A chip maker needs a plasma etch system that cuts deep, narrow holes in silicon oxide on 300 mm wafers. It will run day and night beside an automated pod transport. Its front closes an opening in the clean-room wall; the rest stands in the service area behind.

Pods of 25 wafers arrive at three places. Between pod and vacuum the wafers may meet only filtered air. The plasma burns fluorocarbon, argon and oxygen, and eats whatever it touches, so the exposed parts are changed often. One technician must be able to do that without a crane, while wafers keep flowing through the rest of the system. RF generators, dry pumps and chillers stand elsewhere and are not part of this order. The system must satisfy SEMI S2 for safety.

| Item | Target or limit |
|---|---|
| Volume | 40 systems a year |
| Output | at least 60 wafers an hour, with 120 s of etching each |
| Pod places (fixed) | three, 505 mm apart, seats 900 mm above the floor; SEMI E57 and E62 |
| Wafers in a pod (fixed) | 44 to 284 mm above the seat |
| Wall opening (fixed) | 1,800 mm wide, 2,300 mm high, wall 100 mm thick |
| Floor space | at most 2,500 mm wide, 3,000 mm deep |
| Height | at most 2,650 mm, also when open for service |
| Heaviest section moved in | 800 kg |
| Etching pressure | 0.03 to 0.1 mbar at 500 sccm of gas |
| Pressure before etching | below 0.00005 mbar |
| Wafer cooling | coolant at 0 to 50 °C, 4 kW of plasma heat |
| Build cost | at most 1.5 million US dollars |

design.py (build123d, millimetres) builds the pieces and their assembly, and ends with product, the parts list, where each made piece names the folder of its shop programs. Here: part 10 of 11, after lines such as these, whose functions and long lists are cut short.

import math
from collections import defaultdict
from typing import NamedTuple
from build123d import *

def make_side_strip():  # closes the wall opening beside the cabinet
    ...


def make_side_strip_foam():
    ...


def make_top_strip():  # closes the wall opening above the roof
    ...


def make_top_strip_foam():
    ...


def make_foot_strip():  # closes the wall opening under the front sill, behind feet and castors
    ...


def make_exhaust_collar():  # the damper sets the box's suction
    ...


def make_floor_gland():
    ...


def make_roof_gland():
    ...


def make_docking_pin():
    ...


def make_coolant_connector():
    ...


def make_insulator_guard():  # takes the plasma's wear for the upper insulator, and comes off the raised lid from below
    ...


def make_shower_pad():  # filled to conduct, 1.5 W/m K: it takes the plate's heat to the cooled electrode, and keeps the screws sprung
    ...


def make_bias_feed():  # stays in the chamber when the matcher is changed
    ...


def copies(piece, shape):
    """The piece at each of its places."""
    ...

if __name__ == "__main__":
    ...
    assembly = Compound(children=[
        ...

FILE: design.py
        *copies("Coolant connector", make_coolant_connector()),  # Coolant connector
        *copies("Bias feed", make_bias_feed()),  # Bias feed
        *copies("Shower pad", make_shower_pad()),  # Shower pad
        *copies("Exhaust collar", make_exhaust_collar()),  # Exhaust collar
        *copies("Floor gland", make_floor_gland()),  # Floor gland
        *copies("Roof gland", make_roof_gland()),  # Roof gland
        *copies("Docking pin", make_docking_pin()),  # Docking pin
        *copies("Insulator guard", make_insulator_guard()),  # Insulator guard
        *copies("Side strip", make_side_strip()),  # Side strip
        *copies("Side strip foam", make_side_strip_foam()),  # Side strip foam
        *copies("Top strip", make_top_strip()),  # Top strip
        *copies("Top strip foam", make_top_strip_foam()),  # Top strip foam
        *copies("Foot strip", make_foot_strip()),  # Foot strip
    ])
